**Hand-over after the customer visit: unmanned cargo aircraft for the islands**

The customer is a start-up that will fly rescue supplies to islands when ferries stop. It wants an unmanned flying wing, and needs its first aircraft with working relief crews this season. We would build three a year. It is a mid-priced product: they will pay for a sound engine and good controls, but not for show.

**The load.** One 40 kg parcel with its own parachute, dropped in flight. It is 370 mm wide, 520 mm long and 185 mm high. On top stands a lug 6 mm thick and 32 mm wide, with a 9 mm hole 30.5 mm above the parcel.

**Flight**
- At most 190 kg at take-off, with the parcel and fuel for two hours.
- Top speed 250 km/h.
- Load factor 3.23 g at full mass; touchdown at 1.5 m/s on paved strips.
- If the generator fails, controls and radio stay alive for half an hour.

**On the ground**
- Their hangar door is 8 m wide and 2.2 m high. Over winter the aircraft stands, wings off, in a bay 3.5 m wide.
- The crew must be able to stop the engine from outside, clear of the propeller, without losing the controls.
- Crews are volunteers with hand tools. Batteries, electronics, actuators and engine must be reachable without cutting anything open.
- All their radios and ground equipment run on 28 V.
- Salt air, rain, and summer days near 40 °C.

**Our side.** We are a sheet-metal and machine shop. We have no laminating room, and three aircraft a year pay only for simple forming tools.

The designer's answer:

**What 190 kg has to cover**

The parcel takes 40 kg. Two tanks of 15 litres hold 22 kg of petrol, or 11 kg an hour for two hours. That leaves 128 kg for the dry aircraft, the hardest number in the brief.

The load cases are:
- 3.23 g on the parcel: 40 × 9.81 × 3.23 = 1,270 N.
- About 1,270 N of net lift on each wing at the same load factor.
- 2,000 N on each main wheel and 1,200 N on the nose wheel at touchdown.
- 15 N m on an elevon and 10 N m on a ruddervator, fully deflected at 250 km/h.

**A parcel where the spars want to be**

The parcel belongs near the balance point, so that dropping it shifts the balance by only about 50 mm. But the swept rear wing spar, carried on straight, would meet the centreline 1.85 m behind the nose and cut through the parcel. Both body spars are therefore kinked. They run straight across at 1,637 and 2,450 mm, with the bay between them. Doublers of 2.5 mm sheet carry the bending past the gaps in their flanges and round the rear kink.

An engine in the nose would balance better. But a 585 mm blade at the nose's height of 735 mm clears the runway by only 150 mm. At the rear, on a raised shaft, it clears by 350 mm. Even with legs and tyres giving 95 mm in a landing, the aircraft can rotate about 14° before it touches.

**Skins without a laminating room**

Moulded laminate would be lighter, but we can't make it. The skins are pressed 5052 aluminium, 0.5 mm on the body and 0.4 mm on the wings, bonded to laser-cut plywood ribs. Pressing asks for panels that draw off their tools, so the winglet skins part along a line from which both release. Body and wing spars are folded 6061 sheet with bend radii of three thicknesses. Small lids and the cooling scoop are sintered nylon, which needs no tools. The wing fittings are milled from 7075.

Thin skin yields under a hand, so whips, lamps, switches and the ground socket stand on 1 mm doublers.

**Wings that come off**

One straight tube can't serve both wings, because they are swept: set at the root's thickest point, it would leave through the leading edge 0.4 m out. Instead each wing has two milled 7075 tongues, 40 by 16 mm, that enter clevises on the body spars. The lift acts about 1.0 m out along the spars, and half of 1,270 N there is 640 N m. Through a 25 mm lightening hole that gives 200 MPa, against a yield near 500. One M8 bolt holds each tongue. The tongues sit beside the 1 mm wing webs and try to twist them, so the root rib is bonded onto both.

**Balancing a tail-heavy aircraft**

The neutral point is estimated at 2,300 mm and the dry balance point at 2,246 mm. That includes 6.5 kg of steel at 135 mm. Without it the balance moves back by 6.5 × 2,111 / 141.5 = 97 mm, behind the neutral point, and the aircraft is unstable. With it, only 54 mm remain, 3% of the 1,770 mm mean chord, where 5% is usual: that margin is missed. More steel is needed, on top of a mass that is already too high. Before looms it would be 148 × 34.5 / 2,077 = 2.5 kg at the same place; how much it really takes has to be worked out once the looms are weighed.

**Steering without a tail**

Drag flaps at the tips would brake the aircraft whenever they steer. Winglets with ruddervators give yaw control and stability together; elevons give pitch and roll. Each surface swings ±25° on a 4.9 mm rod in three bushes. Its servo gives 20 N m, 30 at peak, through equal 70 mm arms. These form a parallelogram, so the ratio stays one to one at both ends of travel. The elevon's 15 N m leaves a quarter of the 20 in hand.

The same servo steers the nose wheel by ±30°. Standing at 190 kg, that wheel carries about 300 N. With 0.7 friction and 40 mm of trail it needs 8 N m. Braking loads the wheel further, and steering under braking is to be tested.

**Dropping the parcel**

Two belly doors open 90°. The opening leaves 70 mm on each side of the parcel, but only about 37 mm beside the front hinge arms. A servo drives each front hinge arm, and a square tube takes the torque to the rear one. The parcel hangs on an 8 mm sliding pin under a box beam. At 1 g, friction of 0.2 on the lug and in the housing needs about 160 N; the actuator gives 300 N. The squeezed pads load the pin further, by a force still to be measured. Horns guide the lug in from below, and rubber pads stop the parcel swinging.

**Landing on leaf springs**

Retracting legs would cost mass and two more mechanisms. Each main leg is a bent 7075 plate, 20 mm thick. At its outer clamp, 2,000 N × 0.54 m over a section 64 mm wide gives about 250 MPa. The legs should deflect by about 70 mm and the tyres by 25, both estimates, and so take 95 J on each side; the nose strut's gas takes (500 + 1,200) / 2 × 0.04 = 34 J. Together that is 224 J, against ½ × 190 × 1.5² = 214 J. But the main wheels touch first, and alone they take only 190 J.

Each main wheel has a disc brake, worked through a spring by a 5 N m servo.

**Power, heat and fire**

A bought 40 kW rotary engine turns the propeller at 3,500 rpm with 110 N m. A servo of 2 N m works its throttle. The engine stands on four rubber isolators with steel cores, which hold it even if the rubber tears.

On a 40 °C day, cooling 28 kW with a 40 K rise in the air takes 0.62 m³/s. At 35 m/s a belly scoop of 265 cm² and two flank inlets admit that only if it enters at 0.59 of the airspeed. Two radiators stand ahead of the propeller, which draws the air through on the ground. Neither flow is shown yet; both are to be measured with the engine hot.

A 0.4 mm stainless firewall separates the engine from the cargo bay. It reaches down to the belly, but for notches 11 mm high over four tabs of the rear spar. There only sealant and aluminium would hold back a flame, so a strip of the same steel covers each notch from the spar's front. The upper half stands free above the spar by up to about 240 mm; four angles folded from 0.5 mm stainless sheet, screwed to firewall and spar, stiffen it. The engine walls are plywood, so a 0.3 mm steel shield stands 6 mm off the one beside the silencer.

**One 28 V rail**

A 1 kW starter-generator feeds the rail, which needs 31 A at its peak, or 870 W. Two 10 Ah packs back it up. Each branch has its own fuse on one board. Looms run through holes in trays and ribs, and pass the firewall in glands, as does the fuel hose. Each wing has one locking plug.

A capped socket under the nose takes ground power to the switched side of the master switch, through its own 20 A fuse. Without it every check on the ground would drain the packs, which last an hour at 20 A. The plug is pulled before the engine starts, as the starter's 36 A would blow that fuse. While it is in, servos and ignition are live even with the master switch off, so it is also pulled before anyone reaches into the aircraft.

**Building and reaching it**

The spars, ribs and nose box are joined first, then closed with the belly and upper skins. Landing gear, tanks, doors and engine follow, then the wings, hatches, cowl and propeller. Screwed hatches uncover the tanks and most of the electronics. The cowl lifts off once the tailpipe is unscrewed, and small lids uncover the surface servos.

**Check against the brief**

- **Take-off mass: missed.** The dry aircraft is estimated at 148 kg, before looms, hoses and sealing, against 128. With the parcel, 190 kg leaves 2 kg of fuel.
- **Two hours with the parcel: missed** at 190 kg. Full tanks leave 20 kg for cargo. With both it weighs 210 kg, and the same structure then allows 190 / 210 × 3.23 = 2.9 g. The customer has to choose; this is the price of a metal airframe. May the limit rise to 210 kg plus looms, hoses, the added trim steel and the sealing? Wings and landing gear must then be recalculated for it.
- **40 kg parcel and its lug:** met for size and fit. Door torque in the airstream, the pin's release against the squeezed pads and the parcel's fall past the belly scoop are to be tested.
- **250 km/h:** to be tested. It needs a drag coefficient of about 0.017 on 8.5 m². Drag with the fixed landing gear, and flutter, must be worked out before that flight.
- **3.23 g:** to be tested with a static load. The wing tongues pass at 190 kg; the body spars, at their kinks and flange gaps, have to be calculated first.
- **1.5 m/s touchdown:** missed on paper at 190 kg, and by more at 210, with 2,000 N on each main wheel. As springs the legs and tyres need 2,000 × √(214 / 190) = 2,120 N at 190 kg. Legs, axles and gear ribs must be recalculated for the higher load, then drop-tested.
- **Half an hour on batteries:** met on paper. 20 Ah at 20 A lasts an hour.
- **Hangar door:** met, 7.23 m over the ruddervator linkages and 1.89 m high.
- **Winter bay:** met, 3.17 m over the main axles.
- **Outside stop:** met. A switch under the nose, 2.1 m ahead of the propeller, cuts ignition, pumps and starter and leaves the controls live.
- **Hand-tool access:** to be tested with a crew. The front battery and the air data unit stand beside their hatch openings, under fixed skin, and must be reached at an angle. If the crew can't unscrew them there, the units must move or the openings grow.
- **28 V:** met. The rail and the units on it run on 28 V, and the socket under the nose takes the same from the crews' ground equipment.
- **Salt, rain and heat:** to be tested. Skins are painted. Inside, bare plywood and spruce would draw in water at their cut edges, so before assembly they are sealed with epoxy varnish and the bare aluminium primed, with glue faces and fits masked. What that weighs is still to be measured.
- **Fire and silencer heat:** to be tested, the firewall's sealed edges and its strips included.
- **Price:** not costed.
- **Simple tools:** not shown. The body skins are 2.96 m wide; what their press tools cost over three aircraft a year has to be worked out.
- **First aircraft this season:** not shown. It needs a build plan, which waits for the open points on mass and landing gear.

The model that follows doesn't yet have the added trim steel, nor whatever the touchdown energy and a higher mass limit ask of wings and landing gear. Both hold up its release, and so does the customer's answer on mass.

design.py (build123d, millimetres) builds the pieces and their assembly, and ends with product, the parts list, where each made piece names the folder of its shop programs. Its other words: bodies: what moves as one, the first standing still; joins: how the copies of a body hold; joints: a tree, each at 0 in the pose drawn; flexible: thin and springy; loops: pins that close a linkage; rolls: how it runs on the floor; springs: their two ends; cables: drawn only; order: each copy with the way it comes from, and how far; show: about six seconds of the product at work; along: threaded on before the wire is fixed; prop: only held or worked on; yearly: how many are made in a year; spec: the ratings, loads, sizes and flows of such a product; drives: what moves each axis; tools: tool points with their payload; balances: it walks, flies, swims or balances. Part 1 of 6:

FILE: design.py
"""Blended-wing-body cargo aircraft. x across, y from the nose tip aft, z up. Right is +x."""

import math
from bisect import bisect
from contextlib import contextmanager
from functools import cache

from build123d import *
from build123d.importers import BRep_Builder


# ---- Outer shape
CHORD_Z = 735  # the body's chord plane above the floor
ROOT_X, TIP_X = 1480, 3360  # wing root seam, winglet seam
KINK_X = 1144  # 0.32 of the half span
BODY_FRONT = [(0, 0), (55, 19), (115, 78), (190, 190), (335, 450), (573, 900), (845, 1400), (KINK_X, 1795), (ROOT_X, 2100)]  # x, leading edge
BODY_BACK = [(0, 3260), (300, 3240), (560, 3130), (770, 2970), (900, 2885), (1030, 2850), (1200, 2885), (ROOT_X, 3030)]  # x, trailing edge
BODY_TOP = [(0, 288), (150, 272), (380, 218), (700, 135), (950, 92), (1200, 75), (ROOT_X, 68)]  # x, crown above the chord
BODY_BELLY = [(0, 225), (380, 190), (700, 118), (950, 74), (1200, 58), (ROOT_X, 52)]  # x, belly below the chord
WING_TIP = (3455, 4015, 39, 29)  # leading edge, trailing edge, crown, belly
DIHEDRAL_RISE = 74  # of the leading edge, root to tip
ROOT_WASHOUT, TIP_WASHOUT = 16, 44  # trailing edge above leading edge
WINGLET_BEND, WINGLET_RUN, WINGLET_ANGLE = 280, 1185, 88.5  # length of the bend and of the whole, along the span; angle from level
WINGLET_DRAW = 58  # its skins are drawn at this angle from upright
WINGLET_FRONT = (3615, 3795)  # leading edge at the end of the bend and at the top
WINGLET_BACK = (4130, 4150)
WINGLET_HALF = (29, 18)  # half thickness
HUMP_FOOT = 620  # half width at which the hump has run out
HUMP = [(1620, 0, 300, 2.0), (2000, 58, 300, 2.3), (2410, 200, 335, 2.7), (2700, 370, 375, 3.3), (2950, 462, 378, 3.5), (3120, 455, 345, 3.5), (3290, 345, 270, 3.2)]  # y, height, half width, fullness
INLET_FROM, INLET_TO = (330, 2400), (205, 2660)  # the recess in each flank
INLET_HALF, INLET_DEPTH, INLET_LIP = 105, 75, 70


# ---- Skins
BODY_SKIN, WING_SKIN, LID_SHEET, RIM_SHEET = 0.5, 0.4, 0.5, 1.0
BOND = 0.12  # epoxy line
BODY_EDGE, WING_EDGE = BODY_SKIN + BOND / 2, WING_SKIN + BOND / 2  # half a trailing edge: the skins meet there, behind a bead of thickened epoxy
TAPE_WIDE, TAPE_T = 36, 0.4  # glass tape that laps both skins inside each leading edge
SEAM = 2  # gap at panel joints
# The trimmed rims of skins and hatches are scraped and sanded by hand before they are painted; that break of 0.1 is not drawn
SKIN_TOLERANCE = 0.04  # modelling tolerance of the large free-form faces
RIM_DEPTH = BODY_SKIN + 0.07
RIM_HALF = 22  # a rim reaches so far under the skin, and so far under its hatch
SCREW_IN = 12  # hatch screws from the edge
NOSE_SEAM_Y, HATCH_FRONT_Y, COWL_SEAM_Y = 1380, 1590, 2410
HATCH_HALF, COWL_HALF, HATCH_CORNER = 645, 695, 24
NOSE_HATCHES = {1: [(112, 255), (615, 1245), (112, 1245)], -1: [(-105, 165), (-105, 1255), (-690, 1255)]}
HATCH_LIFT = {1: 0, -1: LID_SHEET}  # the left one lies on the skin, over an opening like the right one
INLET_AT, INLET_SIZE = (219, 2688), (46, 46)  # no larger than a punch from the front can cut
BELLY_INLET = [(-50, 2560), (50, 2560), (150, 2800), (-150, 2800)]
# 28 kW at 40 K need 0.58 m3/s: at 35 m/s the scoop's 265 cm2 and the two inlets take that in at 0.55 of the airspeed. On the ground the propeller draws it through
SCOOP_YS, SCOOP_HALF, SCOOP_DEEP, SCOOP_FLANGE, SCOOP_VANE = (2500, 2820), 156, 85, 14, 52  # the ram scoop under that opening
EXHAUST_Y, EXHAUST_Z, EXHAUST_HOLE = 2830, CHORD_Z + 135, 90
EXHAUST_D, EXHAUST_STUB, TAILPIPE = 40, 405, (20, 70)  # x at which the silencer ends; thread and length of the pipe beyond it
TAIL_STRIP, TAIL_SCREWS, COWL_BLOCK_AT, COWL_BLOCK = (50, 400, 3164, 3204), [(x, 3178) for x in (100, 240, 370)], (545, 3080), (44, 36)  # what holds the cowl's rear edge
COWL_VENT_AT, COWL_VENT = (-290, 2950), (44, 130)
NOSE_VENT_AT, NOSE_VENT = (-320, 455), (80, 46)
SIDE_LID_AT, SIDE_LID, SIDE_HOLES = (428, 712), (250, 72), (70, 54)  # it lies on the skin, over three round holes (pitch, diameter)
ROOT_LID_AT, ROOT_LID = (1310, 2440), (130, 150)
CHIN_LID_Y, CHIN_LID, CHIN_OPENING = 1060, (168, 49.6), (112, 43)  # between the keels, under the steering servo
WING_LID, WINGLET_LID = (140, 130), (165, 100)  # servo lids: along the hinge, across it
LID_WALL, FRAME_HALF, FRAME_WALLS = 1.6, 11, {"side": 9, "chin": 9, "root": 9, "wing": 7.5, "winglet": 7.5}  # printed lids and their frames
LAMP_Y, LAMP_PITCH, LAMP = 1672, 102, (84, 44, 44)
HOOD = [(LAMP_Y + 26, 158, 58), (LAMP_Y + 80, 150, 50), (LAMP_Y + 140, 115, 32), (LAMP_Y + 200, 60, 10)]  # y, half width, height
WHIP_AT, WHIP_HIGH = (291, 900), 170
AERIAL_Y, AERIAL = 470, (28, 52)
BACKUP_AERIAL_AT = (440, 1320)  # under the nose
CAMERA_Y, CAMERA_D, CAMERA_DOWN, CAMERA_SEAT = 520, 144, 138, (44, 8, 2)  # the ball under the nose; its seat's length, thickness and depth under the skin
TIP_FITTING_AT, TIP_FITTING = (1125, 3880), (14, 30, 12)  # on the left winglet
PROBE_D, PROBE_OUT, PROBE_TIP, PROBE_SOCKET = 12, 480, 100, (100, 160)  # the socket's y
SWITCH_AT, SWITCH_D = (250, 1200), 12  # under the nose: stop switch on the right, master switch on the left
GROUND_AT = (-250, 1290)  # the socket for ground power, behind the master switch
SKIN_DOUBLER_D, SKIN_DOUBLER_BEDS = 40, {"Whip": 0.25, "Lamp": 0.17, "switch": 0.17}  # flat discs inside the curved skin at those fittings; the thickened epoxy at their middles
DRAINS, DRAIN_D = ((356, 1666), (260, 2466)), 6  # in the belly on each side: at the foot of the tank's bay, and behind the firewall, clear of the scoop

# ---- Frame
LIGHT_PLY, THIN_PLY, PLY, THICK_PLY = 3, 4, 6, 9
UNDER_BODY, UNDER_RIM, UNDER_WING = BODY_SKIN + BOND, RIM_DEPTH + RIM_SHEET + BOND, WING_SKIN + BOND  # depth of what is bonded there
ON_SKIN = BODY_SKIN + 0.01  # square-cut edges meet the skin with one corner, in a fillet of epoxy
SPAR_CHORDS = (0.33, 0.67)
WING_SPAR_T, WING_SPAR_R, BODY_SPAR_T, BODY_SPAR_R, FLANGE, K_FACTOR = 1, 3, 1.5, 4.5, 24, 0.43
SPAR_STEP = 12  # the backs of the clevises stand so far outside the wing's spar webs
# At 3.23 g the front wing spar, with a cap inside each flange, works at 75 MPa; two stringers keep the upper skin from buckling in level flight
WING_CAP, WING_STRINGER_CHORDS, WING_STRINGER_HIGH, RIB_TAB = (18, 2), (0.455, 0.545), 11, 12
DOUBLER_T, DOUBLER_R, DOUBLER_XS, DOUBLER_CHORD = 2.5, 7.5, (606, 1460), 22
DOUBLER_WINDOWS = (((668, 962), (996, 1183), (1215, 1296)), ((672, 935), (1030, 1183), (1215, 1296)))
LINING = DOUBLER_T + BOND
FRONT_SPAR_Y, REAR_SPAR_Y = 1637, 2450  # their straight middles
SPAR_TABS = ((170, 500, 780, 1050, 1330), (170, 520, 810, 1110, 1340))  # x of the tabs that are bonded to the belly
# The upper edges are in compression in flight and on landing, and are folded from rib to rib: outward under the skin, inward under the hatches
SPAR_FLANGES = (((690, 880), (908, 1180), (1208, 1455)), ((724, 880), (896, 970), (1015, 1192), (1220, 1460)))
SPAR_CAPS = (((-305, 305), (364, 638)), ((-330, 330), (350, 638)))
CAP, CAP_DEPTH, CLEAT, CLEAT_LONG = 28, 8, 30, 80
CLEAT_GAUGE, CLEAT_BOLTS = 18, (-26, 0, 26)  # three M5 in each leg: from the heel, along it
SPAR_HOLES = (((0, 230), (230, 170), (500, 190), (790, 120), (1050, 76)), ((0, 150), (500, 110), (800, 84), (1100, 36)))  # x, diameter
TAB, RELIEF = 130, 3
WALL_X, GEAR_XS, SHOULDER_X, CHEEK_RIB_X, OUTER_RIB_X, ENGINE_WALL_TOP = 340, (650, 980), 700, 895, 1200, 95  # the outer gear rib stands at the rear spar's kink
BODY_RIBS = {  # x, thickness, bay (ahead of the spars, between them, behind them), y of the lightening holes
    "Forward rib A": (WALL_X, PLY, 0, ()), "Forward rib B": (GEAR_XS[0], LIGHT_PLY, 0, (1505, 1705)),
    "Forward rib C": (CHEEK_RIB_X, LIGHT_PLY, 0, (1725, 1890)), "Forward rib D": (OUTER_RIB_X, LIGHT_PLY, 0, (2000, 2110)),
    "Inner gear rib": (GEAR_XS[0], THICK_PLY, 1, ()), "Outer gear rib": (GEAR_XS[1], THICK_PLY, 1, (2145, 2255)),
    "Plug rib": (OUTER_RIB_X, PLY, 1, (2290, 2490)),
    "Tail rib A": (SHOULDER_X, THIN_PLY, 2, ()), "Tail rib B": (GEAR_XS[1], LIGHT_PLY, 2, (2530, 2620)), "Tail rib C": (OUTER_RIB_X, LIGHT_PLY, 2, (2660,)),
}
RIB_WINDOWS, WINDOW_MARGIN = {"Inner gear rib": ((1895, 2060), (2100, 2265)), "Forward rib A": ((1430, 1590),)}, 38
CLEATS = {  # x of the face that it lies on, its height, the way that face looks
    "Inner gear rib": (GEAR_XS[0] - THICK_PLY / 2, 3, -1), "Outer gear rib": (GEAR_XS[1] - THICK_PLY / 2, 3, -1), "wall": (WALL_X + PLY / 2, 45, 1),
}
HUMP_FRAME_FOOT, HUMP_FRAME_ARCH = 20, ((292, 0), (292, 165), (185, 258), (70, 298))
ROOT_PLUG_Y = 2400
WING_RIBS = 9
RIB_HOLE_CHORDS, NOSE_HOLE_CHORD = (0.41, 0.5, 0.59), 0.19
KEEL_GAP, KEEL_FROM, KEEL_HOLES = 50, 90, ((335, 70, 100), (340, -110, 90), (510, 105, 210), (500, -115, 130), (770, 120, 230), (680, -125, 130), (880, -125, 140), (1030, 145, 200), (1260, 150, 170), (1140, -130, 110))
SEAM_FRAME_HALF, SEAM_FRAME_WINDOWS, SEAM_FRAME_BAR, SEAM_FRAME_HOLE = 780, ((60, 310), (370, 615)), (-55, -5), (712, 5, 70)  # the bar carries the trays
NOSE_FRAME_Y, NOSE_FRAME_X, TAIL_PLATE_Y = 760, 450, 3200
BATTERY_FRAME_Y, BATTERY_FRAME_X, BATTERY_FRAME_HOLES = 410, 220, ((97, -112, 100), (184, -92, 46))  # under the left tray; its holes: x, z, diameter
TRAY_Z, TRAY_EDGE = CHORD_Z - 30, ((200, 300), (440, 760), (540, 1000))
TRAY_HOLES = {  # x, y, diameter: for the cables in both, and between the units in each
    0: ((140, 1295, 110), (300, 1295, 110), (460, 1295, 110), (470, 1140, 100), (115, 1160, 110), (110, 1025, 110)),
    1: ((195, 470, 110), (285, 665, 140), (240, 870, 140), (430, 990, 110), (270, 1000, 80)),
    -1: ((300, 670, 130), (85, 680, 80), (85, 850, 80), (300, 850, 140), (455, 1010, 110)),
}
FIREWALL_T, FIREWALL_FOOT, FIREWALL_SCREWS = 0.4, 11, [(x, z) for x in (-280, 280) for z in (-60, 85)]  # notches of that height clear the spar's tabs
FIREWALL_NOTCH, FIREWALL_STRIP = 140, (160, 35, 26)  # width of a notch; width of the strip behind it, its height and that of its screws above the belly
FIREWALL_POST, POST_FEET = (0.5, 1, 16, 9, 28), (40, 85)  # angles behind the firewall: sheet, radius, legs, screws from the heel, foot; z of the screws that pass the spar too
FIREWALL_POSTS = ((90, 335, (175, 250, 325)), (255, 240, (160, 230)))  # x of the screws, top, z of the screws above the spar
GROMMET = (8, 5, 1, 11, 1.5)  # hole, bore, groove, flange, its thickness
GLANDS = {"Loom": (25, 8, 29, 27, 6.5, (10, 17)), "Hose": (16, 6, 18, 21, 5, (5, 9))}  # thread, its length, spanner, height, hexagon, cables
GLAND_NUTS = {"Loom": (30, 3.5), "Hose": (19, 2.8)}  # spanner, thickness
FIREWALL_HOLES = {"Loom": (-220, 70), "Hose": (-150, 70)}
TONGUE_FROM, TONGUE_TO, TONGUE_HIGH, TONGUE_T, TONGUE_PLAY = -185, 190, 40, 16, 0.1  # along the spar, from the root seam
TONGUE_HOLES, TONGUE_HOLE, TONGUE_NOSE = (-130, -97, -64, 0, 75, 108, 141), 25, (12, 4)  # its nose leads it into the clevis
TONGUE_SCREWS = [(x, y) for x in (42, 175) for y in (-10, 10)]
PIN_AT, PIN_D, CLEVIS_FROM, CLEVIS_TO, LUGS, CLEVIS_BASE = -165, 8, -190, -37, (6, 12), 8  # LUGS: lower, upper
CLEVIS_SCREWS = [(x, y) for x in (-178, -52) for y in (-12, 12)]
# Full ruddervator or 10 degrees of sideslip at 250 km/h put 500 N m on the front tongue: 240 MPa
WINGLET_SPAR_TS, WINGLET_TONGUES, WINGLET_SPAR_RUN, KNEE_RIB = (5, 2), ((50, 826, 240), (26, 836, 170)), 760, -220  # tongues: height, z, length
WINGLET_SHOULDER, WINGLET_SPAR_HOLES = 40, ((90, 22), (140, 22), (190, 22), (240, 24), (285, 26), (330, 30), (385, 32), (435, 32), (530, 36), (580, 36), (630, 34), (680, 32), (725, 26))  # run, diameter
WINGLET_WEB_HOLES = (*range(540, 800, 50), *range(890, 1150, 50))  # runs of those in the rear spar, between the hinges
WINGLET_BOLTS = [(x, z) for x in (-215, -40) for z in (-11, 11)]  # through the front tongue: from the seam, from its middle
# The neutral point lies at y = 2300. With these weights the balance point stays 3 to 6% of the mean chord (1770) ahead of it, from empty to 190 kg
TRIM_WEIGHT, TRIM_Y, TRIM_PLATES, TRIM_SCREWS, KEEL_SPACER_D = (130, 160, 10), 135, 2, (-50, 50), 14  # plates on each keel

# ---- Control surfaces and their servos
ELEVON_CHORD, ELEVON_XS = 0.78, (1805, 3295)
RUDDER_CHORDS, RUDDER_RUNS = (0.745, 0.69), (480, WINGLET_RUN - 6)
COVE = 0.4  # the fixed skins end so many nose radii ahead of a hinge
# Each surface is a closed torsion box: a web behind the hinge, the two flanks, and their lap at the trailing edge. Formers keep the flanks from buckling
FLAP_WEB_X, FLAP_LAP, FLAP_BAYS = 12, 10, {"Elevon": (8, 5), "Ruddervator": (4, 3)}  # bays each side of the middle hinge
THROW, STEER, DOOR_SWING = 25, 30, 90
BRACKET_T, HINGE_D, HINGE_BUSH = 5, 5, (5.06, 7, 5, 11, 1)  # bush: bore, outside, length, flange, its thickness
BRACKET_Z = -HINGE_BUSH[4] - BRACKET_T / 2  # middle of the plates that carry servo and first hinge, along the hinge
END_PLAY, BUSH_PRESS = 0.15, 0.06  # the end play is set by shims while the brackets are bonded
JOURNAL_D = HINGE_D - 0.1  # hinge rods and door pins: the bushes close when pressed in and when wet, and the rods are anodised
PULLER_THREAD, ROD_STUB = (3, 10), 12  # in the end of a hinge rod; the elevon's stands out by a stub, so that its set screw bears on solid metal
LINK, ARM, ARM_T, ARM_TIP = 165, 70, 6, 8  # pushrod, arm and horn: a parallelogram
ARM_Z = END_PLAY + ARM_T / 2
SERVO_BACK, SERVO_NOSE, SERVO_WIDE, SERVO_DEEP, SERVO_COLLAR, SERVO_FLANGE = 70, 20, 34, 105, 20, 7
SERVO_SHAFT = (12, 9)  # diameter, across flats
SERVO_SCREWS = [(x, y) for x in (-64, 14) for y in (-11, 11)]
PINCH_Y, PINCH_HALF, SLIT = 16, 7, 1.2  # the arm's clamp: its M3 screw from the shaft, half the jaws' width
ROD_END_H, ROD_END_BALL, ROD_END_B, ROD_END_EYE, ROD_END_NECK, ROD_END_THREAD = 27, 11.11, 8, (16, 6), 9, 11  # M5 rod end to ISO 12240-4
PUSHROD = 130

# ---- Cargo bay
DOOR_HALF, DOOR_YS, DOOR_ARM_YS, DOOR_HINGE_X, DOOR_HINGE_UP = 255, (1700, 2380), (1800, 2300), 300, 20
GOOSENECK, GOOSENECK_TURN, DOOR_HORN, DOOR_RIB = (60, 78), 165, 155, 16  # radii; angles from straight down, door shut
DOOR_PIN_HOLE = HINGE_D - 0.02
DOOR_PIN_LONG, DOOR_PIN_SEAT = 16, DOOR_PIN_HOLE + 0.03
DOOR_TABS = ((-170, -130), (-50, -10))
STRINGER_XS = (50, 140)
DOOR_TUBE, DOOR_TUBE_AT = (20, 1.5), 100  # the square torque tube that turns the rear gooseneck: size, wall; from the hinge
BEAM, BEAM_Y, BEAM_Z = (40, 30, 1.5), 2020, CHORD_Z + 150
BEAM_BORES = (6.6, 12)  # for a screw's shank, and for its head to pass
RELEASE, RELEASE_STROKE, RELEASE_PITCH, RELEASE_PIN = (110, 40, 45), 16, 80, (8, 32)  # pin: diameter, depth under the beam
RELEASE_FUNNEL, RELEASE_REACH = (12, 8), 12  # half width and depth of the slot's mouth; how far the pin passes its middle
PARCEL, PARCEL_HANG = (370, 520, 185), 18
BRACE_X, BRACE_FEET, BRACE_PAD, BRACE_SQUEEZE, BRACE_HORN = 140, (140, 180), 10, 3, (3, 25, 45)  # horns: play, flare, depth
TANK, TANK_Y, TANK_Z = (410, 160, 240), 2100, CHORD_Z - 5  # 15 litres each: 22 kg of petrol in all
TANK_VENT_AT, FILLER_AT = (465, 1850), (1930, -115)  # the vent's outlet in the belly; y, z of the filler coupling in the bay wall
TANK_SCREWS = [(y, z) for y in (-160, 160) for z in (-45, 45)]
BAY_HOLES = ((1725, 110, 100), (1870, 80, 80), (2025, -10, 130), (2180, -10, 130), (2360, 40, 90), (1715, -80, 110), (1865, -60, 100), (2130, 100, 66), (2185, -112, 24))  # y, z, diameter

# ---- Landing gear
MAIN_X, MAIN_Y, MAIN_TYRE, NOSE_TYRE = 1530, 2370, (320, 110), (280, 100)
RIM_D, RIM_WIDE, HUB = 127, 76, 70  # 5 inch rim
BEARING_PRESS = 0.015  # M7, for an outer ring that turns
BEARING, BEARING_RINGS, SPACER_D = (20, 42, 12), (27, 27.6), 26  # 6004
LEG_WIDE, LEG_T, LEG_FROM, LEG_X, LEG_Z, LEG_END_Z = 64, 20, 630, 1438, 610, 125
LEG_SLOPE, LEG_KNEE_X, LEG_RADIUS = 45, 1190, 250
LEG_WAIST, LEG_BEND_WIDTHS, LEG_EARS = (705, 30), (56, 36), 74  # it tapers with its bending moment; its ears embrace the inner block
BLOCK_WIDE, BLOCK_T, BLOCK_TOP, SADDLE_T, SADDLE_PITCH = 104, 12, CHORD_Z + 25, 10, 84
BLOCK_SCREWS = [(y, z) for y in (-38, 38) for z in (-25, 12)]  # from the axle line and the chord plane
AXLE_STUDS, AXLE_ENDS = (16, 12), (50, 22)  # inboard and outboard thread: diameter, length
BRAKE_PLATE_T, TORQUE_BOLT = 4, 40
DISC_D, DISC_T, DISC_PCD, DISC_IN = 150, 3, 58, 63  # DISC_IN: its seat from the wheel's middle
CALIPER_R, CALIPER_SCREWS, CALIPER_BOSS = 68, [(14, y) for y in (-22, 22)], 20
BRAKE_SERVO, BRAKE_SERVO_UP, BRAKE_SERVO_SCREWS, BRAKE_ARM, BRAKE_PULL, LEVER_PULL = (60, 30, 44), 95, [(x, 0) for x in (-10, 30)], 40, 50, 12
BRAKE_CABLE_AT = (GEAR_XS[1] - 60, MAIN_Y + 50)
BRAKE_SPRING, BRAKE_SPRING_COILS = (18, 2.5), 26  # outside, wire: 3.5 N/mm, and 720 MPa in its hooks at the full pull of 120 N
BRAKE_ARM_UP, BRAKE_ARM_T, BRAKE_ARM_EYE = 8, 4, 3.5  # arm and lever stand so far beyond the servo, whose case the spring passes
STRUT_Y, TRAIL, STRUT_D, STRUT_BUSH = 1250, 40, 36, (30, 34, 20, 42, 2)
SHOCK_D, SHOCK_TOP, SHOCK_SOCKET, SHOCK_STROKE, SHOCK_GUIDE, SHOCK_COLLAR = 40, 500, 30, 40, 55, (34, 3)
STEER_Z, LOW_BEARING_Z, BEARING_PLATE, BEARING_SCREWS = CHORD_Z - 5, 530, (KEEL_GAP, 70, 20), (-24, 24)
STEERING_TAB = (-LINK - 80, -LINK - 48)
CROWN, CROWN_Z, CROWN_BORE, CROWN_SCREWS, CHEEK_T = (120, 60, 30), 315, 30, (-19, 19), 6
STRUT_PILOT, HORN_PCD = 8, 17
STRUT_PLAY = 0.15  # off the journal: the nylon bushes close by 0.05 when pressed in, and by 0.06 more when hot and wet
BLOCK_THREAD, BEARING_THREAD, AXLE_THREAD, HORN_THREAD = 24, 16, 21, 15  # depths of the blind holes
LEAD_IN = 0.5

# ---- Engine and propeller
PROP_Y, PROP_Z, PROP_R, PROP_HUB, PROP_PCD, PROP_PILOT, PROP_TURN = 3360, 935, 585, (150, 60), 75, 25, 25
BLADE = [(55, 50, 40), (120, 60, 34), (190, 96, 22), (300, 94, 14), (450, 72, 9), (PROP_R, 48, 5)]  # radius, chord, thickness
PROP_PITCH, BLADE_STEEPEST, BLADE_EDGE = 1400, 60, 0.9  # for 250 km/h at 3500 rpm
PROP_FLANGE, CRUSH_PLATE, SPINNER_LONG, SPINNER_WALL = (100, 14), (110, 6), 110, 2
ENGINE_Y, FOOT_X, FOOT_YS, FOOT_DOWN, FOOT_T = 2520, 140, (2550, 2800), 135, 10
PORT_Y, PORT_SCREWS, ROTOR_HALF, ENGINE_NOSE_D = 2655, (-42, 42), 115, 70
BUTTERFLY_D, BUTTERFLY_AT, THROTTLE = 36, 34, 80
ISOLATOR, ISOLATOR_NECK, ISOLATOR_CORE, REBOUND, SNUBBER_T = (40, 30), 16, 12, (36, 12), 2.5  # its steel core runs through the rail to a washer, so a torn rubber cannot free the engine
MOUNT_TUBE, MOUNT_WALL, MOUNT_YS, MOUNT_PLATE = 25, 1.2, (2516, 2930), (72, 64, 3)
MOUNT_Z = PROP_Z - FOOT_DOWN - ISOLATOR[1] - MOUNT_TUBE / 2
MOUNT_SCREWS = [(y, z) for y in (-26, 26) for z in (-22, 22)]
SHIELD_YS, SHIELD_LIP, SHIELD_SCREWS = (2530, 2960), 40, [(y, z) for y in (2590, 2730, 2870) for z in (-15, 75)]
SHIELD_T, SHIELD_GAP, SHIELD_FOOT, SHIELD_CLEAR = 0.3, 6, -32, 4  # its sheet; the air behind it; its lower edge; its room round the mount's plates
NOSE_ROOM = 12  # round the engine's nose, which moves on the isolators
NOTCH_PLATE_HALF, NOTCH_SCREWS = 66, [(x, z) for x in (-57, 57) for z in (300, 380)]
# The header tank stands on the engine, in the top hose: the highest point of the coolant circuit
HEADER_PAD, HEADER_SCREWS, HEADER_BRACKET, HEADER_Y, HEADER_Z = (2795, 100), (-30, 30), (110, 2, 6), 2862, PROP_Z + 195  # pad: y, height; bracket: width, sheet, radius
RADIATOR, RADIATOR_AT, RADIATOR_SCREWS = (170, 250, 44), (140, 150), [(x, z) for x in (-60, 60) for z in (-113, 113)]

# ---- Equipment: length, width, height, sockets
UNITS = {
    "Battery": (170, 75, 70, 1), "Radio": (90, 60, 25, 3), "Transponder": (90, 65, 25, 3), "Autopilot": (110, 50, 35, 10),
    "Satellite receiver": (60, 50, 18, 2), "Backup receiver": (50, 35, 15, 2), "Air data unit": (55, 35, 18, 2),
    "Engine controller": (130, 90, 30, 4), "Regulator": (90, 80, 32, 3), "Fuel pump": (120, 50, 45, 4), "Oil tank": (110, 110, 45, 1),
    "Water pump": (90, 70, 60, 3), "Header tank": (80, 70, 55, 1), "Contactor": (70, 45, 45, 4),
}
EAR, EAR_T, SOCKET_HIGH = 14, 3, 8
BOARD, BOARD_CORNER, BOARD_AT, BOARD_UP = (190, 110, 1.6), 3, (300, 1120), 8
BOARD_HOLES = [(x, y) for x in (-89, 0, 89) for y in (-49, 49)]
BOARD_TERMINALS = {  # screw terminals along the two long edges
    "battery 1": (-70, -47), "battery 2": (-53, -47), "contactor": (-36, -47), "stop switch": (-19, -47),
    "avionics": (19, -47), "radios": (36, -47), "steering": (53, -47), "lamps": (70, -47),
    "left wing": (-70, 47), "left bay": (-53, 47), "left brake": (-36, 47), "ignition": (-19, 47),
    "release": (19, 47), "right bay": (36, 47), "right brake": (53, 47), "right wing": (70, 47),
}


# ---- The outer surfaces. Each takes a station along the span and u, which runs from the lower trailing edge (-1) over the nose (0) to the upper one (1).
def spline(rows, first=None, last=None, column=1):
    """A smooth function through (x, value) rows, with the given end slopes."""
    xs, ys = [r[0] for r in rows], [r[column] for r in rows]
    steps = [b - a for a, b in zip(xs, xs[1:])]
    rates = [(b - a) / h for a, b, h in zip(ys, ys[1:], steps)]
    slopes = [rates[0] if first is None else first, *rates[1:], rates[-1] if last is None else last]
    for _ in range(40):
        for k in range(1, len(xs) - 1):
            slopes[k] = (steps[k] * (3 * rates[k - 1] - slopes[k - 1]) + steps[k - 1] * (3 * rates[k] - slopes[k + 1])) / (2 * (steps[k - 1] + steps[k]))

    def value(x):
        k = min(max(bisect(xs, x) - 1, 0), len(steps) - 1)
        t = min(max((x - xs[k]) / steps[k], 0), 1)
        inside = (1 + 2 * t) * (1 - t) ** 2 * ys[k] + t * t * (3 - 2 * t) * ys[k + 1] + t * (1 - t) * steps[k] * ((1 - t) * slopes[k] - t * slopes[k + 1])
        return inside + min(x - xs[0], 0) * slopes[0] + max(x - xs[-1], 0) * slopes[-1]

    return value


def mix(a, b, t):
    return a + (b - a) * t


def ease(t):
    t = min(max(t, 0), 1)
    return t**3 * (10 - 15 * t + 6 * t * t)


def spaced(a, b, count):
    return [mix(a, b, k / (count - 1)) for k in range(count)]


def root_of(f, low, high):
    """Where f changes its sign."""
    rising = f(high) > f(low)
    for _ in range(26):
        middle = (low + high) / 2
        low, high = (low, middle) if (f(middle) > 0) == rising else (middle, high)
    return (low + high) / 2


def aerofoil(u, crown, belly, edge=WING_EDGE):
    """Height over the chord at u * u of it: NACA thickness on a reflexed camber line."""
    s = u * u
    thick = 2.969 * abs(u) - 1.26 * s - 3.516 * s**2 + 2.843 * s**3 - 1.036 * s**4
    camber = 7.8 * s * (1 - s) * (0.85 - s)
    return math.copysign(1, u) * (thick * (crown + belly) / 2 + edge * s * s) + camber * (crown - belly) / 2


WING_ROOT = (BODY_FRONT[-1][1], BODY_BACK[-1][1], BODY_TOP[-1][1], BODY_BELLY[-1][1])
WING_SPAN = TIP_X - ROOT_X
WING_RATES = [(b - a) / WING_SPAN for a, b in zip(WING_ROOT, WING_TIP)]
BODY_LINES = [spline(rows, 0, rate) for rows, rate in zip((BODY_FRONT, BODY_BACK, BODY_TOP, BODY_BELLY), WING_RATES)]
HUMP_LINES = [spline(HUMP, 0, column=k) for k in (1, 2, 3)]


def body(x, u):
    front, back, crown, belly = (line(abs(x)) for line in BODY_LINES)
    return x, mix(front, back, u * u), CHORD_Z + ROOT_WASHOUT * ease((abs(x) - 700) / 900) / ease((ROOT_X - 700) / 900) * u * u + aerofoil(u, crown, belly, BODY_EDGE)


def humped(x, u):
    """The body with the engine hump and its two inlet recesses."""
    x, y, z = body(x, u)
    if u <= 0 or y <= HUMP[0][0] or abs(x) >= HUMP_FOOT:
        return x, y, z
    height, half, fullness = (line(y) for line in HUMP_LINES)
    run = (y - INLET_FROM[1]) / (INLET_TO[1] - INLET_FROM[1])
    across = (abs(x) - mix(INLET_FROM[0], INLET_TO[0], min(run, 1.2))) / INLET_HALF
    recess = INLET_DEPTH * ease(run) * ease(1 - (y - INLET_TO[1]) / INLET_LIP) * max(1 - across**2, 0) ** 3
    return x, y, z + height * math.exp(-((abs(x) / half) ** fullness)) * (1 - (x / HUMP_FOOT) ** 8) ** 3 - recess


def wing(x, u):
    t = (x - ROOT_X) / WING_SPAN
    front, back, crown, belly = (mix(a, b, t) for a, b in zip(WING_ROOT, WING_TIP))
    return x, mix(front, back, u * u), CHORD_Z + DIHEDRAL_RISE * t + mix(ROOT_WASHOUT, TIP_WASHOUT, t) * u * u + aerofoil(u, crown, belly)


def winglet_angle(run):
    t = min(max(run / WINGLET_BEND, 0), 1)
    return math.radians(WINGLET_ANGLE) * t * t * (3 - 2 * t)


@cache
def winglet_path(run):
    """x and z of the leading edge, so far along from the seam."""
    bent = min(max(run, 0), WINGLET_BEND)
    legs = [(bent / 60, winglet_angle(bent * (k + 0.5) / 60)) for k in range(60)] + [(run - bent, winglet_angle(run))]
    return TIP_X + sum(d * math.cos(a) for d, a in legs), CHORD_Z + DIHEDRAL_RISE + sum(d * math.sin(a) for d, a in legs)


def winglet_line(tip, ends, rate):
    slope = (ends[1] - ends[0]) / (WINGLET_RUN - WINGLET_BEND)
    return spline([(0, tip), (WINGLET_BEND, ends[0])], rate, slope)


WINGLET_LINES = [winglet_line(*v) for v in zip(WING_TIP, (WINGLET_FRONT, WINGLET_BACK, WINGLET_HALF, WINGLET_HALF), WING_RATES)]


def winglet(run, u):
    front, back, crown, belly = (line(run) for line in WINGLET_LINES)
    (x, z), angle = winglet_path(run), winglet_angle(run)
    height = TIP_WASHOUT * (1 - ease(run / WINGLET_BEND)) * u * u + aerofoil(u, crown, belly)
    return x - height * math.sin(angle), mix(front, back, u * u), z + height * math.cos(angle)


def outward(surface, at, u):
    span = Vector(surface(at + 0.01, u)) - Vector(surface(at - 0.01, u))
    return span.cross(Vector(surface(at, u + 1e-7)) - Vector(surface(at, u - 1e-7))).normalized()


def under(surface, at, u, depth, reach=Vector()):
    """The point of that section which lies so deep under the surface; deeper by what a plate's edge needs, reach being half its thickness."""
    angle = winglet_angle(at) if surface is winglet else 0
    across, normal = Vector(math.cos(angle), 0, math.sin(angle)), outward(surface, at, u)
    flat = normal - across * normal.dot(across)
    if surface is body and abs(u) == 1:  # its trailing edge is trimmed along the draw
        flat = Z * normal.Z
    return Vector(surface(at, u)) - flat * ((depth + abs(normal.dot(reach))) / flat.dot(flat))


def u_at(surface, at, y):
    front, back = surface(at, 0)[1], surface(at, 1)[1]
    return math.sqrt(max(y - front, 0) / (back - front))


def on(surface, at, y, side=1, depth=0.0):
    """A plane that touches the surface there, sunk by depth, with z outward and x along the span."""
    u = side * u_at(surface, at, y)
    normal = outward(surface, at, u)
    aft = (Vector(0, 1, 0) - normal * normal.Y).normalized()
    return Plane(Vector(surface(at, u)) - normal * depth, aft.cross(normal), normal)


def contour(surface, at, us, depth):
    return Edge.make_spline([under(surface, at, u, depth) for u in us], parameters=list(range(len(us))))


def layer(surface, stations, us, outer, inner):
    """What lies between two depths under a surface, lofted through its sections; us gives each station's points."""
    wires = []
    for at in stations:
        a, b = contour(surface, at, us(at), outer), contour(surface, at, us(at), inner)
        wires.append(Wire([a, Edge.make_line(a @ 1, b @ 1), b, Edge.make_line(b @ 0, a @ 0)]))
    return Solid.make_loft(wires)


def both_sides(xs):
    return sorted({k * x for x in xs for k in (-1, 1)})


BODY_STATIONS = both_sides([0, 18, 38, 60, 85, 113, 145, 181, 221, 265, 312, *spaced(360, ROOT_X + 80, 22)])
HUMP_STATIONS = spaced(-760, 760, 77)
WING_STATIONS = spaced(ROOT_X - 20, TIP_X + 20, 33)
WINGLET_STATIONS = spaced(-20, WINGLET_RUN + 20, 56)


def half_round(side):
    return lambda at: spaced(0, side, 21)


def hump_points(x):
    return [u_at(body, x, y) for y in spaced(1440, body(x, 1)[1], 90)]


def skin_z(x, y, side, depth=0.0, surface=humped):
    """Height of the upper (1) or lower (-1) surface of body or wing, so deep inside."""
    u = side * u_at(surface, x, y)
    return surface(x, u)[2] - depth / outward(surface, x, u).Z


def middle(surface, at, chord):
    """Half way between the two skins at that share of the chord."""
    return (Vector(surface(at, math.sqrt(chord))) + Vector(surface(at, -math.sqrt(chord)))) / 2


# ---- Datum planes, for the right side
X, Y, Z = Vector(1, 0, 0), Vector(0, 1, 0), Vector(0, 0, 1)
SIDES = {1: "Right", -1: "Left"}


def upright(origin, normal):
    """A plane that stands upright: y up, z along the normal."""
    return Plane(origin, Z.cross(normal), normal)


def across(x, y=0):
    """A rib's plane: x aft, y up from the chord plane."""
    return upright((x, y, CHORD_Z), X)


def athwart(y):
    """A frame's plane: x to the right, y up from the chord plane."""
    return upright((0, y, CHORD_Z), -Y)


SPAR_ROOTS = [middle(wing, ROOT_X, chord) for chord in SPAR_CHORDS]
SPAR_SLOPES = [(middle(wing, TIP_X, chord) - root).Y / WING_SPAN for chord, root in zip(SPAR_CHORDS, SPAR_ROOTS)]
SPAR_WAYS = [Vector(1, slope, 0).normalized() for slope in SPAR_SLOPES]
HANDS = (-1, 1)  # the x of the front spar's plane runs inboard, that of the rear spar's outboard
# The backs of the wing's spar webs; z points into the box between them
SPARS = [upright(root, way.cross(Z) * hand) for root, way, hand in zip(SPAR_ROOTS, SPAR_WAYS, HANDS)]
# The faces of the body's spar webs that look into the box; z points out of it
BODY_SPARS = [upright(spar.origin - spar.z_dir * (SPAR_STEP + LINING), -spar.z_dir) for spar in SPARS]
SPAR_MIDDLES = [upright((0, y, CHORD_Z), Y * hand) for y, hand in zip((FRONT_SPAR_Y, REAR_SPAR_Y), HANDS)]
SPAR_KINKS = [spar.origin.X - (spar.origin.Y - mid.origin.Y) / slope for spar, mid, slope in zip(BODY_SPARS, SPAR_MIDDLES, SPAR_SLOPES)]
WINGLET_SPARS = [SPARS[0].offset(-BOND - WINGLET_SPAR_TS[0] / 2), SPARS[1].offset(WING_SPAR_T + BOND + WINGLET_SPAR_TS[1] / 2)]
RIB_XS = spaced(ROOT_X + (SEAM + PLY) / 2, TIP_X - (BOND + PLY) / 2, WING_RIBS)
WINGLET_RIB_X = TIP_X + (BOND + PLY) / 2  # bonded to the tip rib, so that the torsion box runs on across the seam
BODY_END_X = ROOT_X - (SEAM + PLY) / 2


def on_spar(k, along, up=0, inward=0):
    return SPAR_ROOTS[k] + SPAR_WAYS[k] * along + Z * up + SPARS[k].z_dir * inward


def hinge_plane(a, b, toward):
    """z along the hinge from a to b; x from the servo to the hinge."""
    axis = (b - a).normalized()
    return Plane(a, toward - axis * toward.dot(axis), axis)


class Flap:
    """A control surface: its hinge's plane, its length, and its nose radius and trailing edge along the hinge."""

    def __init__(self, name, surface, stations, chords):
        self.surface, self.stations = surface, stations
        a, b = (middle(surface, at, chord) for at, chord in zip(stations, chords))
        self.plane, self.long = hinge_plane(a, b, Y), (b - a).length
        self.radii = [(Vector(surface(at, math.sqrt(chord))) - end).length - 0.6 for at, chord, end in zip(stations, chords, (a, b))]
        self.tails = [self.plane.to_local_coords(middle(surface, at, 1)) for at in stations]
        self.brackets = (BRACKET_Z, self.long / 2, self.long - BRACKET_Z)
        self.ribs = (END_PLAY + ARM_T + BOND + THIN_PLY / 2, self.long / 2 + 7.6, self.long - END_PLAY - THIN_PLY / 2)
        self.formers = [z for ends, bays in zip((self.ribs[:2], self.ribs[1:]), FLAP_BAYS[name]) for z in spaced(*ends, bays + 1)[1:-1]]
        self.web = Plane(self.plane.from_local_coords((FLAP_WEB_X, 0)), self.plane.z_dir, -self.plane.x_dir)
        self.name = name

    def radius(self, z):
        return mix(*self.radii, z / self.long)

    def tail(self, z):
        a, b = self.tails
        point = mix(a, b, (z - a.Z) / (b.Z - a.Z))
        return Vector(point.X, point.Y)

    def station(self, z):
        return mix(*self.stations, z / self.long)


ELEVON = Flap("Elevon", wing, ELEVON_XS, (ELEVON_CHORD, ELEVON_CHORD))
RUDDER = Flap("Ruddervator", winglet, RUDDER_RUNS, RUDDER_CHORDS)
DOOR_PINS = [Vector(DOOR_HINGE_X, y, skin_z(DOOR_HINGE_X, y, -1) + DOOR_HINGE_UP) for y in DOOR_ARM_YS]
DOOR_HINGE, DOOR_SPAN = hinge_plane(*DOOR_PINS, -Z), (DOOR_PINS[1] - DOOR_PINS[0]).length
STEERING = Plane((0, STRUT_Y, STEER_Z), Y, Z)
WHEEL_Z = MAIN_TYRE[0] / 2
BRAKE = upright((LEG_X + LEG_T / 2 + BRAKE_PLATE_T / 2, MAIN_Y, WHEEL_Z), X)
BLOCK_XS = [x + (THICK_PLY + BLOCK_T) / 2 for x in GEAR_XS]
WALL_IN, WALL_OUT = WALL_X - PLY / 2, WALL_X + PLY / 2


def turned(plane, angle):
    return Plane(plane.location * Rot(0, 0, angle))


def on_flank(x, y):
    """The touching plane on the nose, with its x level."""
    touch = on(body, x, y)
    return Plane(touch.origin, Z.cross(touch.z_dir), touch.z_dir)


def servo_lid_plane(flap, side, back, down):
    centre = flap.plane.from_local_coords((-back, 0, -down))
    at = centre.X if flap is ELEVON else flap.stations[0] - down
    touch = on(flap.surface, at, centre.Y, side)
    return hinge_plane(touch.origin, touch.origin + touch.z_dir, flap.plane.z_dir)


# Printed lids: surface, side, plane, size, the skin's thickness
LIDS = {
    "side": (body, 1, on_flank(*SIDE_LID_AT), SIDE_LID, BODY_SKIN),
    "chin": (body, -1, turned(on(body, 0, CHIN_LID_Y, -1), 90), CHIN_LID, BODY_SKIN),
    "root": (body, -1, on(body, *ROOT_LID_AT, -1), ROOT_LID, BODY_SKIN),
    "wing": (wing, -1, servo_lid_plane(ELEVON, -1, LINK + 25, 90), WING_LID, WING_SKIN),
    "winglet": (winglet, 1, servo_lid_plane(RUDDER, 1, LINK + 5, 106), WINGLET_LID, WING_SKIN),
}
PROUD_LIDS = ("side", "chin")  # these lie on the skin
NOSE_VENT_PLANE = on_flank(*NOSE_VENT_AT)


def landing(surface, side, plane, x, y, depth=0.0):
    """The touching plane where a line along plane's normal, through its x and y, lies so deep under the surface."""
    point = plane.from_local_coords((x, y))
    for _ in range(5):
        at = root_of(lambda run: winglet_path(run)[1] - point.Z, 100, WINGLET_RUN) if surface is winglet else point.X
        touch = on(surface, at, point.Y, side, depth)
        point += plane.z_dir * ((touch.origin - point).dot(touch.z_dir) / plane.z_dir.dot(touch.z_dir))
    return touch


def lid_screws(name):
    surface, side, plane, (long, wide), _ = LIDS[name]
    return [landing(surface, side, plane, i * (long / 2 - 14), j * (wide / 2 - 6.5)) for i in (-1, 1) for j in (-1, 1)]


def side_lid_holes():
    return [landing(body, 1, LIDS["side"][2], k * SIDE_HOLES[0], 0) for k in (-1, 0, 1)]


def nose_hatch_screws(side):
    corners, spots = [Vector(c) for c in NOSE_HATCHES[side]], []
    for a, b in zip(corners, corners[1:] + corners[:1]):
        way, count = (b - a).normalized(), round((b - a).length / 200)
        spots += [mix(a, b, (k + 0.8) / (count + 0.6)) + Z.cross(way) * SCREW_IN for k in range(count)]
    return [on(body, p.X, p.Y) for p in spots]


def paired(spots):
    return [on(humped, side * x, y) for x, y in spots for side in SIDES]


HATCH_SCREWS = paired([(x, y) for x in (110, 290, 500) for y in (HATCH_FRONT_Y + SCREW_IN, COWL_SEAM_Y - SCREW_IN)] + [(HATCH_HALF - SCREW_IN, y) for y in (1720, 1980, 2240)])
COWL_SCREWS = paired([(x, COWL_SEAM_Y + SCREW_IN) for x in (110, 290, 500)] + [(COWL_HALF - SCREW_IN, y) for y in (2520, 2690, 2860)] + TAIL_SCREWS + [COWL_BLOCK_AT])
RIM_STRIPS = {  # from x, to x, from y, to y
    "Front strip": (-HATCH_HALF - RIM_HALF, HATCH_HALF + RIM_HALF, HATCH_FRONT_Y - RIM_HALF, HATCH_FRONT_Y + RIM_HALF),
    "Seam strip": (-COWL_HALF - RIM_HALF, COWL_HALF + RIM_HALF, COWL_SEAM_Y - RIM_HALF, COWL_SEAM_Y + RIM_HALF),
    **{
        f"{SIDES[side]} {name} strip": (side * x - RIM_HALF, side * x + RIM_HALF, y0 + RIM_HALF + 1, y1 - RIM_HALF - 1)
        for side in SIDES
        for name, x, y0, y1 in (("hatch", HATCH_HALF, HATCH_FRONT_Y, COWL_SEAM_Y), ("cowl", COWL_HALF, COWL_SEAM_Y, body(COWL_HALF, 1)[1] - 90))
    },
}
TAIL_STRIPS = {f"{SIDES[side]} tail strip": (*sorted(side * x for x in TAIL_STRIP[:2]), *TAIL_STRIP[2:]) for side in SIDES}
STRIPS = RIM_STRIPS | TAIL_STRIPS
LAMP_SEATS = [on(humped, k * LAMP_PITCH, LAMP_Y) for k in (-1, 0, 1)]
WHIP_SEATS = {side: on(body, side * WHIP_AT[0], WHIP_AT[1], depth=-HATCH_LIFT[side]) for side in SIDES}
AERIAL_SEAT = on(body, 0, AERIAL_Y)
SWITCH_SEATS = {side: on(body, side * SWITCH_AT[0], SWITCH_AT[1], -1) for side in SIDES}
BRAKE_CABLE_SEATS = {side: on(body, side * BRAKE_CABLE_AT[0], BRAKE_CABLE_AT[1], -1) for side in SIDES}
TANK_VENT_SEATS = {side: on(body, side * TANK_VENT_AT[0], TANK_VENT_AT[1], -1) for side in SIDES}
BACKUP_AERIAL_SEAT, CAMERA_PLANE = on(body, *BACKUP_AERIAL_AT, -1), on(body, 0, CAMERA_Y, -1)
GROUND_SEAT = on(body, *GROUND_AT, -1)


def mirrored(v, side):
    return Vector(side * v.X, v.Y, v.Z)


def sided(place, side, flat=False):
    """The same place on that side, for a piece that is symmetric about its xz plane, or (flat) about its xy plane."""
    plane = place if isinstance(place, Plane) else Plane(place)
    origin, x, z = (mirrored(v, side) for v in (plane.origin, plane.x_dir, plane.z_dir))
    return Plane(origin, x, z * (side if flat else 1)).location


def tray_place(x, y, turn=90):
    return Location((x, y, TRAY_Z), (0, 0, turn))


def wall_place(x, y, z, way):
    return Plane((x, y, CHORD_Z + z), Y, X * way).location


UNIT_PLACES = {
    "left tray": [("Battery", tray_place(-80, 410)), ("Battery", tray_place(-175, 520)), ("Radio", tray_place(-170, 900)), ("Transponder", tray_place(-340, 1000)), ("Regulator", tray_place(-250, 1150)), ("Contactor", tray_place(-370, 1160))],
    "right tray": [("Air data unit", tray_place(90, 400)), ("Autopilot", tray_place(160, 640)), ("Satellite receiver", tray_place(130, 860)), ("Backup receiver", tray_place(350, 880))],
    "left wall": [("Engine controller", wall_place(-WALL_OUT, 2640, 25, -1)), ("Oil tank", wall_place(-WALL_OUT, 2800, 10, -1))],
    "right wall": [("Water pump", wall_place(WALL_IN, 3040, 30, -1))],
    "header bracket": [("Header tank", Pos(0, HEADER_Y, HEADER_Z))],
    "bay wall": [("Fuel pump", wall_place(-WALL_IN, 2060, -112, 1))],
}


def unit_screws(name):
    long, wide, *_ = UNITS[name]
    return [(i * (long + EAR) / 2, j * (wide / 2 - 8)) for i in (-1, 1) for j in ((-1, 1) if wide > 70 else (0,))]


def unit_sockets(name):
    long, _, _, count = UNITS[name]
    return [long * ((k + 0.5) / count - 0.5) for k in range(count)]


def unit_holes(where, plane):
    """The screw holes of the units on that tray or wall, in the given plane."""
    spots = [plane.to_local_coords((place * Pos(x, y)).position) for name, place in UNIT_PLACES[where] for x, y in unit_screws(name)]
    return [(p.X, p.Y) for p in spots]


def cleat_holes(name):
    """Where a cleat's bolts pass the rear spar: x, z and diameter."""
    x, z, out = CLEATS[name]
    return [(x + out * (BOND + CLEAT_GAUGE), z + up, 5.5) for up in CLEAT_BOLTS]

def cleat_heel(name, aft=False):
    """y of the face of the rear spar, its doubler or the firewall on which a cleat lies."""
    return REAR_SPAR_Y + (BODY_SPAR_T + FIREWALL_T if aft else -LINING * (CLEATS[name][0] > DOUBLER_XS[0]))


def cleat_wall_holes(name, aft=False):
    """Where its bolts pass the rib or wall: y, z and diameter."""
    return [(cleat_heel(name, aft) + (BOND + CLEAT_GAUGE) * (1 if aft else -1), CLEATS[name][1] + up, 5.5) for up in CLEAT_BOLTS]


def ring(pcd, count, start=0):
    return [(pcd / 2 * math.cos(a), pcd / 2 * math.sin(a)) for a in (math.radians(start + 360 * k / count) for k in range(count))]


# ---- Sizes that follow from the others
ON_FLOOR, HANGING = (Align.CENTER, Align.CENTER, Align.MIN), (Align.CENTER, Align.CENTER, Align.MAX)
SET_SCREW_TOP = JOURNAL_D / 2 + 8  # M3 x 8
CLEVIS_GAP = TONGUE_HIGH / 2 + TONGUE_PLAY
CLEVIS_OUTLINE = [*((x, -CLEVIS_GAP - LUGS[0]) for x in (CLEVIS_FROM, CLEVIS_TO)), *((x, CLEVIS_GAP + LUGS[1]) for x in (CLEVIS_TO, CLEVIS_FROM))]
PARCEL_TOP = BEAM_Z - BEAM[1] / 2 - RELEASE[2] - PARCEL_HANG
FIREWALL_BORES = [(*FIREWALL_HOLES[name], GLANDS[name][0] + 0.3) for name in FIREWALL_HOLES]
BLOCK_FOOT = LEG_Z - CHORD_Z - LEG_T / 2 + 0.5
BRAKE_SPRING_LONG = BRAKE_SERVO_UP - 12
PIN_IN, LUG_TOP = WING_SPAR_T + TONGUE_T / 2, WING_SPAR_T + TONGUE_T + 2
CAN_BRANCHES = [name for name in BOARD_TERMINALS if name.split()[-1] in ("avionics", "steering", "wing", "bay", "brake", "release")]
CAN_HEADERS = {name: (9 * k, -14) for k, name in enumerate(CAN_BRANCHES, 1)}  # on the power board
KEEL_X, KEEL_EDGE = (KEEL_GAP + PLY) / 2, KEEL_GAP / 2 + PLY + BOND
FIREWALL = athwart(REAR_SPAR_Y + BODY_SPAR_T + FIREWALL_T / 2)
FIREWALL_STRIP_PLANE = athwart(REAR_SPAR_Y - FIREWALL_T / 2)  # on the front of the spar
FIREWALL_STRIP_SCREWS = [(side * x, skin_z(x, REAR_SPAR_Y, -1) - CHORD_Z + FIREWALL_STRIP[2]) for tab in SPAR_TABS[1][:2] for x in (tab - 50, tab + 50) for side in SIDES]
POST_SCREWS = [(side * x, z) for x, _, _ in FIREWALL_POSTS for z in POST_FEET for side in SIDES]
POST_TOP_SCREWS = [(side * x, z) for x, _, zs in FIREWALL_POSTS for z in zs for side in SIDES]
NOTCH_PLATE = athwart(TAIL_PLATE_Y + THIN_PLY)
WINGLET_RIB_ZS = (KNEE_RIB, RUDDER.brackets[1], RUDDER.brackets[2] - (BRACKET_T + THIN_PLY) / 2 - BOND)
GOOSENECK_ZS = (ARM_Z, DOOR_SPAN - ARM_Z)
DOOR_TUBE_LONG = math.floor(DOOR_SPAN - 2 * END_PLAY)
LEG_HOLES = ((WHEEL_Z, AXLE_STUDS[0]), (WHEEL_Z + TORQUE_BOLT, 6.6))
HUB_FROM = MAIN_X - HUB / 2 - BRAKE.origin.X - BRAKE_PLATE_T / 2
JOURNAL_END = HUB_FROM + HUB - 0.5
THREAD_FROM = -BRAKE_PLATE_T - LEG_T + 3
# From the face that bears on the brake plate; each thread ends in a relief
MAIN_AXLE = [
    (AXLE_STUDS[0], -AXLE_ENDS[0], THREAD_FROM - 4), (AXLE_STUDS[0] - 3, THREAD_FROM - 4, THREAD_FROM), (AXLE_STUDS[0] - 0.02, THREAD_FROM, 0),
    (SPACER_D, 0, HUB_FROM), (BEARING[0] - 0.01, HUB_FROM, JOURNAL_END), (AXLE_STUDS[1], JOURNAL_END, JOURNAL_END + 2),
    (AXLE_STUDS[1] - 2.6, JOURNAL_END + 2, JOURNAL_END + 5), (AXLE_STUDS[1], JOURNAL_END + 5, JOURNAL_END + AXLE_ENDS[1]),
]
BEARING_ZS = (LOW_BEARING_Z + BEARING_PLATE[2] / 2, STEER_Z - STRUT_BUSH[4] - BEARING_PLATE[2] / 2)
COLLAR_Z = LOW_BEARING_Z - STRUT_BUSH[4]
STRUT = [  # heights above the floor
    (CROWN_BORE - 0.03, SHOCK_TOP - SHOCK_SOCKET, SHOCK_TOP), (STRUT_D, SHOCK_TOP, COLLAR_Z),
    (STRUT_BUSH[0] - STRUT_PLAY, COLLAR_Z, STEER_Z + END_PLAY), (STRUT_PILOT, STEER_Z + END_PLAY, STEER_Z + ARM_T),
]
HORN_SCREWS = ring(HORN_PCD, 3, 60)
SHOCK_BOLT_Z = SHOCK_TOP - SHOCK_SOCKET / 2
SHOCK_FOOT = CROWN_Z + CROWN[2] / 2 + SHOCK_COLLAR[1] + SHOCK_STROKE
NOSE_AXLE = CROWN[0] - 0.4  # the spacers, not the axle, take the screws' pull
CROSS_TUBE, MOUNT_RAIL = 2 * (WALL_IN - MOUNT_PLATE[2]), MOUNT_YS[1] - MOUNT_YS[0] - MOUNT_TUBE
RAIL_HOLES = [y - sum(MOUNT_YS) / 2 for y in FOOT_YS]
PROP_BOLTS = ring(PROP_PCD, 6, 30)


# ---- Skins
def finished(part):
    """Gives a skin its modelling tolerance."""
    for corner in part.vertices():
        BRep_Builder().UpdateVertex(corner.wrapped, SKIN_TOLERANCE)
    return part


def handed(part, side):
    with BuildPart() as copy:
        add(part if side > 0 else mirror(part, Plane.YZ, mode=Mode.PRIVATE))
    return copy.part


def shape(corners, radius, grow=0):
    with BuildSketch() as sketch:
        Polygon(*corners, align=None)
        if radius:
            fillet(sketch.vertices(), radius)
        if grow:
            offset(amount=grow)
    return sketch.sketch


def oblong(x0, x1, y0, y1, radius=0, grow=0):
    return shape([(x0, y0), (x1, y0), (x1, y1), (x0, y1)], radius, grow)


def panel(size, radius=10, grow=0):
    return oblong(-size[0] / 2, size[0] / 2, -size[1] / 2, size[1] / 2, radius, grow)


def disc(d):
    return Face(Wire.make_circle(d / 2))


def prism(face, plane=Plane.XY, low=0, high=2000):
    return Solid.extrude(plane.offset(low) * face.face(), plane.z_dir * (high - low))


def holes(planes, d, reach=6):
    """Windows, as the skins list them: a face, its plane, and how far it cuts each way."""
    return [(disc(d), plane, reach) for plane in planes]


def window(face, x=0, y=0):
    return face, Plane((x, y, CHORD_Z)), 700


def lid_window(name, side=1):
    return panel(LIDS[name][3], grow=SEAM / 2), Plane(sided(LIDS[name][2], side)), 22


def arm_window(flap):
    """The slot through which the servo's arm swings."""
    return panel((66, 12), 3), Plane(flap.plane.from_local_coords((-LINK, -36, ARM_T / 2 + 1)), flap.plane.x_dir, flap.plane.y_dir), 22


def horn_window(flap):
    """The notch in the fixed skin into which the horn swings."""
    return panel((70, 10), 0), Plane(flap.plane.from_local_coords((0, -flap.radius(0), ARM_Z)), flap.plane.x_dir, flap.plane.y_dir), 12


def skin(blank, keep=None, away=(), windows=()):
    """A panel: the layer, trimmed to keep, less what is cut away from its rim and less its windows."""
    with BuildPart() as part:
        add(blank)
        if keep:
            add(keep, mode=Mode.INTERSECT)
        for cutter in away:
            add(cutter, mode=Mode.SUBTRACT)
        if windows:
            add([prism(face, plane, -reach, reach) for face, plane, reach in windows], mode=Mode.SUBTRACT)
    return part.part


def body_layer(side, outer, inner):
    return layer(body, BODY_STATIONS, half_round(side), outer, inner)


def hump_layer(outer, inner):
    return layer(humped, HUMP_STATIONS, hump_points, outer, inner)


def nose_hatch(side, grow):
    return shape(NOSE_HATCHES[side], HATCH_CORNER, grow)


def nose_opening(side):
    return window(shape([(side * x, y) for x, y in NOSE_HATCHES[1]][::side], HATCH_CORNER, -RIM_HALF))


def back_opening(grow):
    """The opening of middle hatch and cowl."""
    half = [(HATCH_HALF + grow, HATCH_FRONT_Y - grow), (HATCH_HALF + grow, COWL_SEAM_Y - grow), (COWL_HALF + grow, COWL_SEAM_Y - grow), (COWL_HALF + grow, PROP_Y)]
    return shape(half + [(-x, y) for x, y in reversed(half)], 10 + abs(grow) / 2)


def chin_openings(screw):
    return [(panel(CHIN_OPENING, 6), LIDS["chin"][2], 22), *holes(lid_screws("chin"), screw, 14)]


def nose_windows(side):
    probe = (disc(PROBE_D + 2), athwart(0), 20)
    if side < 0:
        fittings = holes([BACKUP_AERIAL_SEAT], 8.4) + holes([CAMERA_PLANE, GROUND_SEAT], 16.5)
        return [probe, window(disc(STRUT_D + 6), 0, STRUT_Y), *holes(SWITCH_SEATS.values(), SWITCH_D + 0.4), *fittings, *chin_openings(3.4)]
    hatches = [window(nose_hatch(1, SEAM / 2)), nose_opening(-1), *holes(nose_hatch_screws(-1), 4.5)]
    side_lid = holes(side_lid_holes(), SIDE_HOLES[1], 15) + holes(lid_screws("side"), 3.4)
    return [probe, *hatches, *side_lid, (vent_outline(0), NOSE_VENT_PLANE, 22), *holes([AERIAL_SEAT], 8.4)]


def vent_outline(grow):
    long, wide = NOSE_VENT
    return shape([(-long / 2, -wide / 4), (long / 2, -wide / 2), (long / 2, wide / 2), (-long / 2, wide / 4)], 8, grow)


def belly_windows():
    found = [window(oblong(-DOOR_HALF, DOOR_HALF, *DOOR_YS, 12, SEAM)), window(shape(BELLY_INLET, 25)), *holes([*BRAKE_CABLE_SEATS.values(), *TANK_VENT_SEATS.values()], GROMMET[0])]
    for side in SIDES:
        pins = [on_spar(k, PIN_AT, 0, WING_SPAR_T + TONGUE_T / 2) for k in (0, 1)]
        found += [window(panel((BLOCK_T + 4, BLOCK_WIDE + 4), 2), side * x, MAIN_Y) for x in BLOCK_XS]
        found += [window(disc(22), side * p.X, p.Y) for p in pins] + [lid_window("root", side)]
        found += holes([on(body, side * x, y, -1) for x, y in DRAINS], DRAIN_D)
    return found


def make_nose_skin(side):
    keep = prism(oblong(-ROOT_X, ROOT_X, -50, NOSE_SEAM_Y - SEAM / 2))
    return finished(skin(body_layer(side, 0, BODY_SKIN), keep, windows=nose_windows(side)))
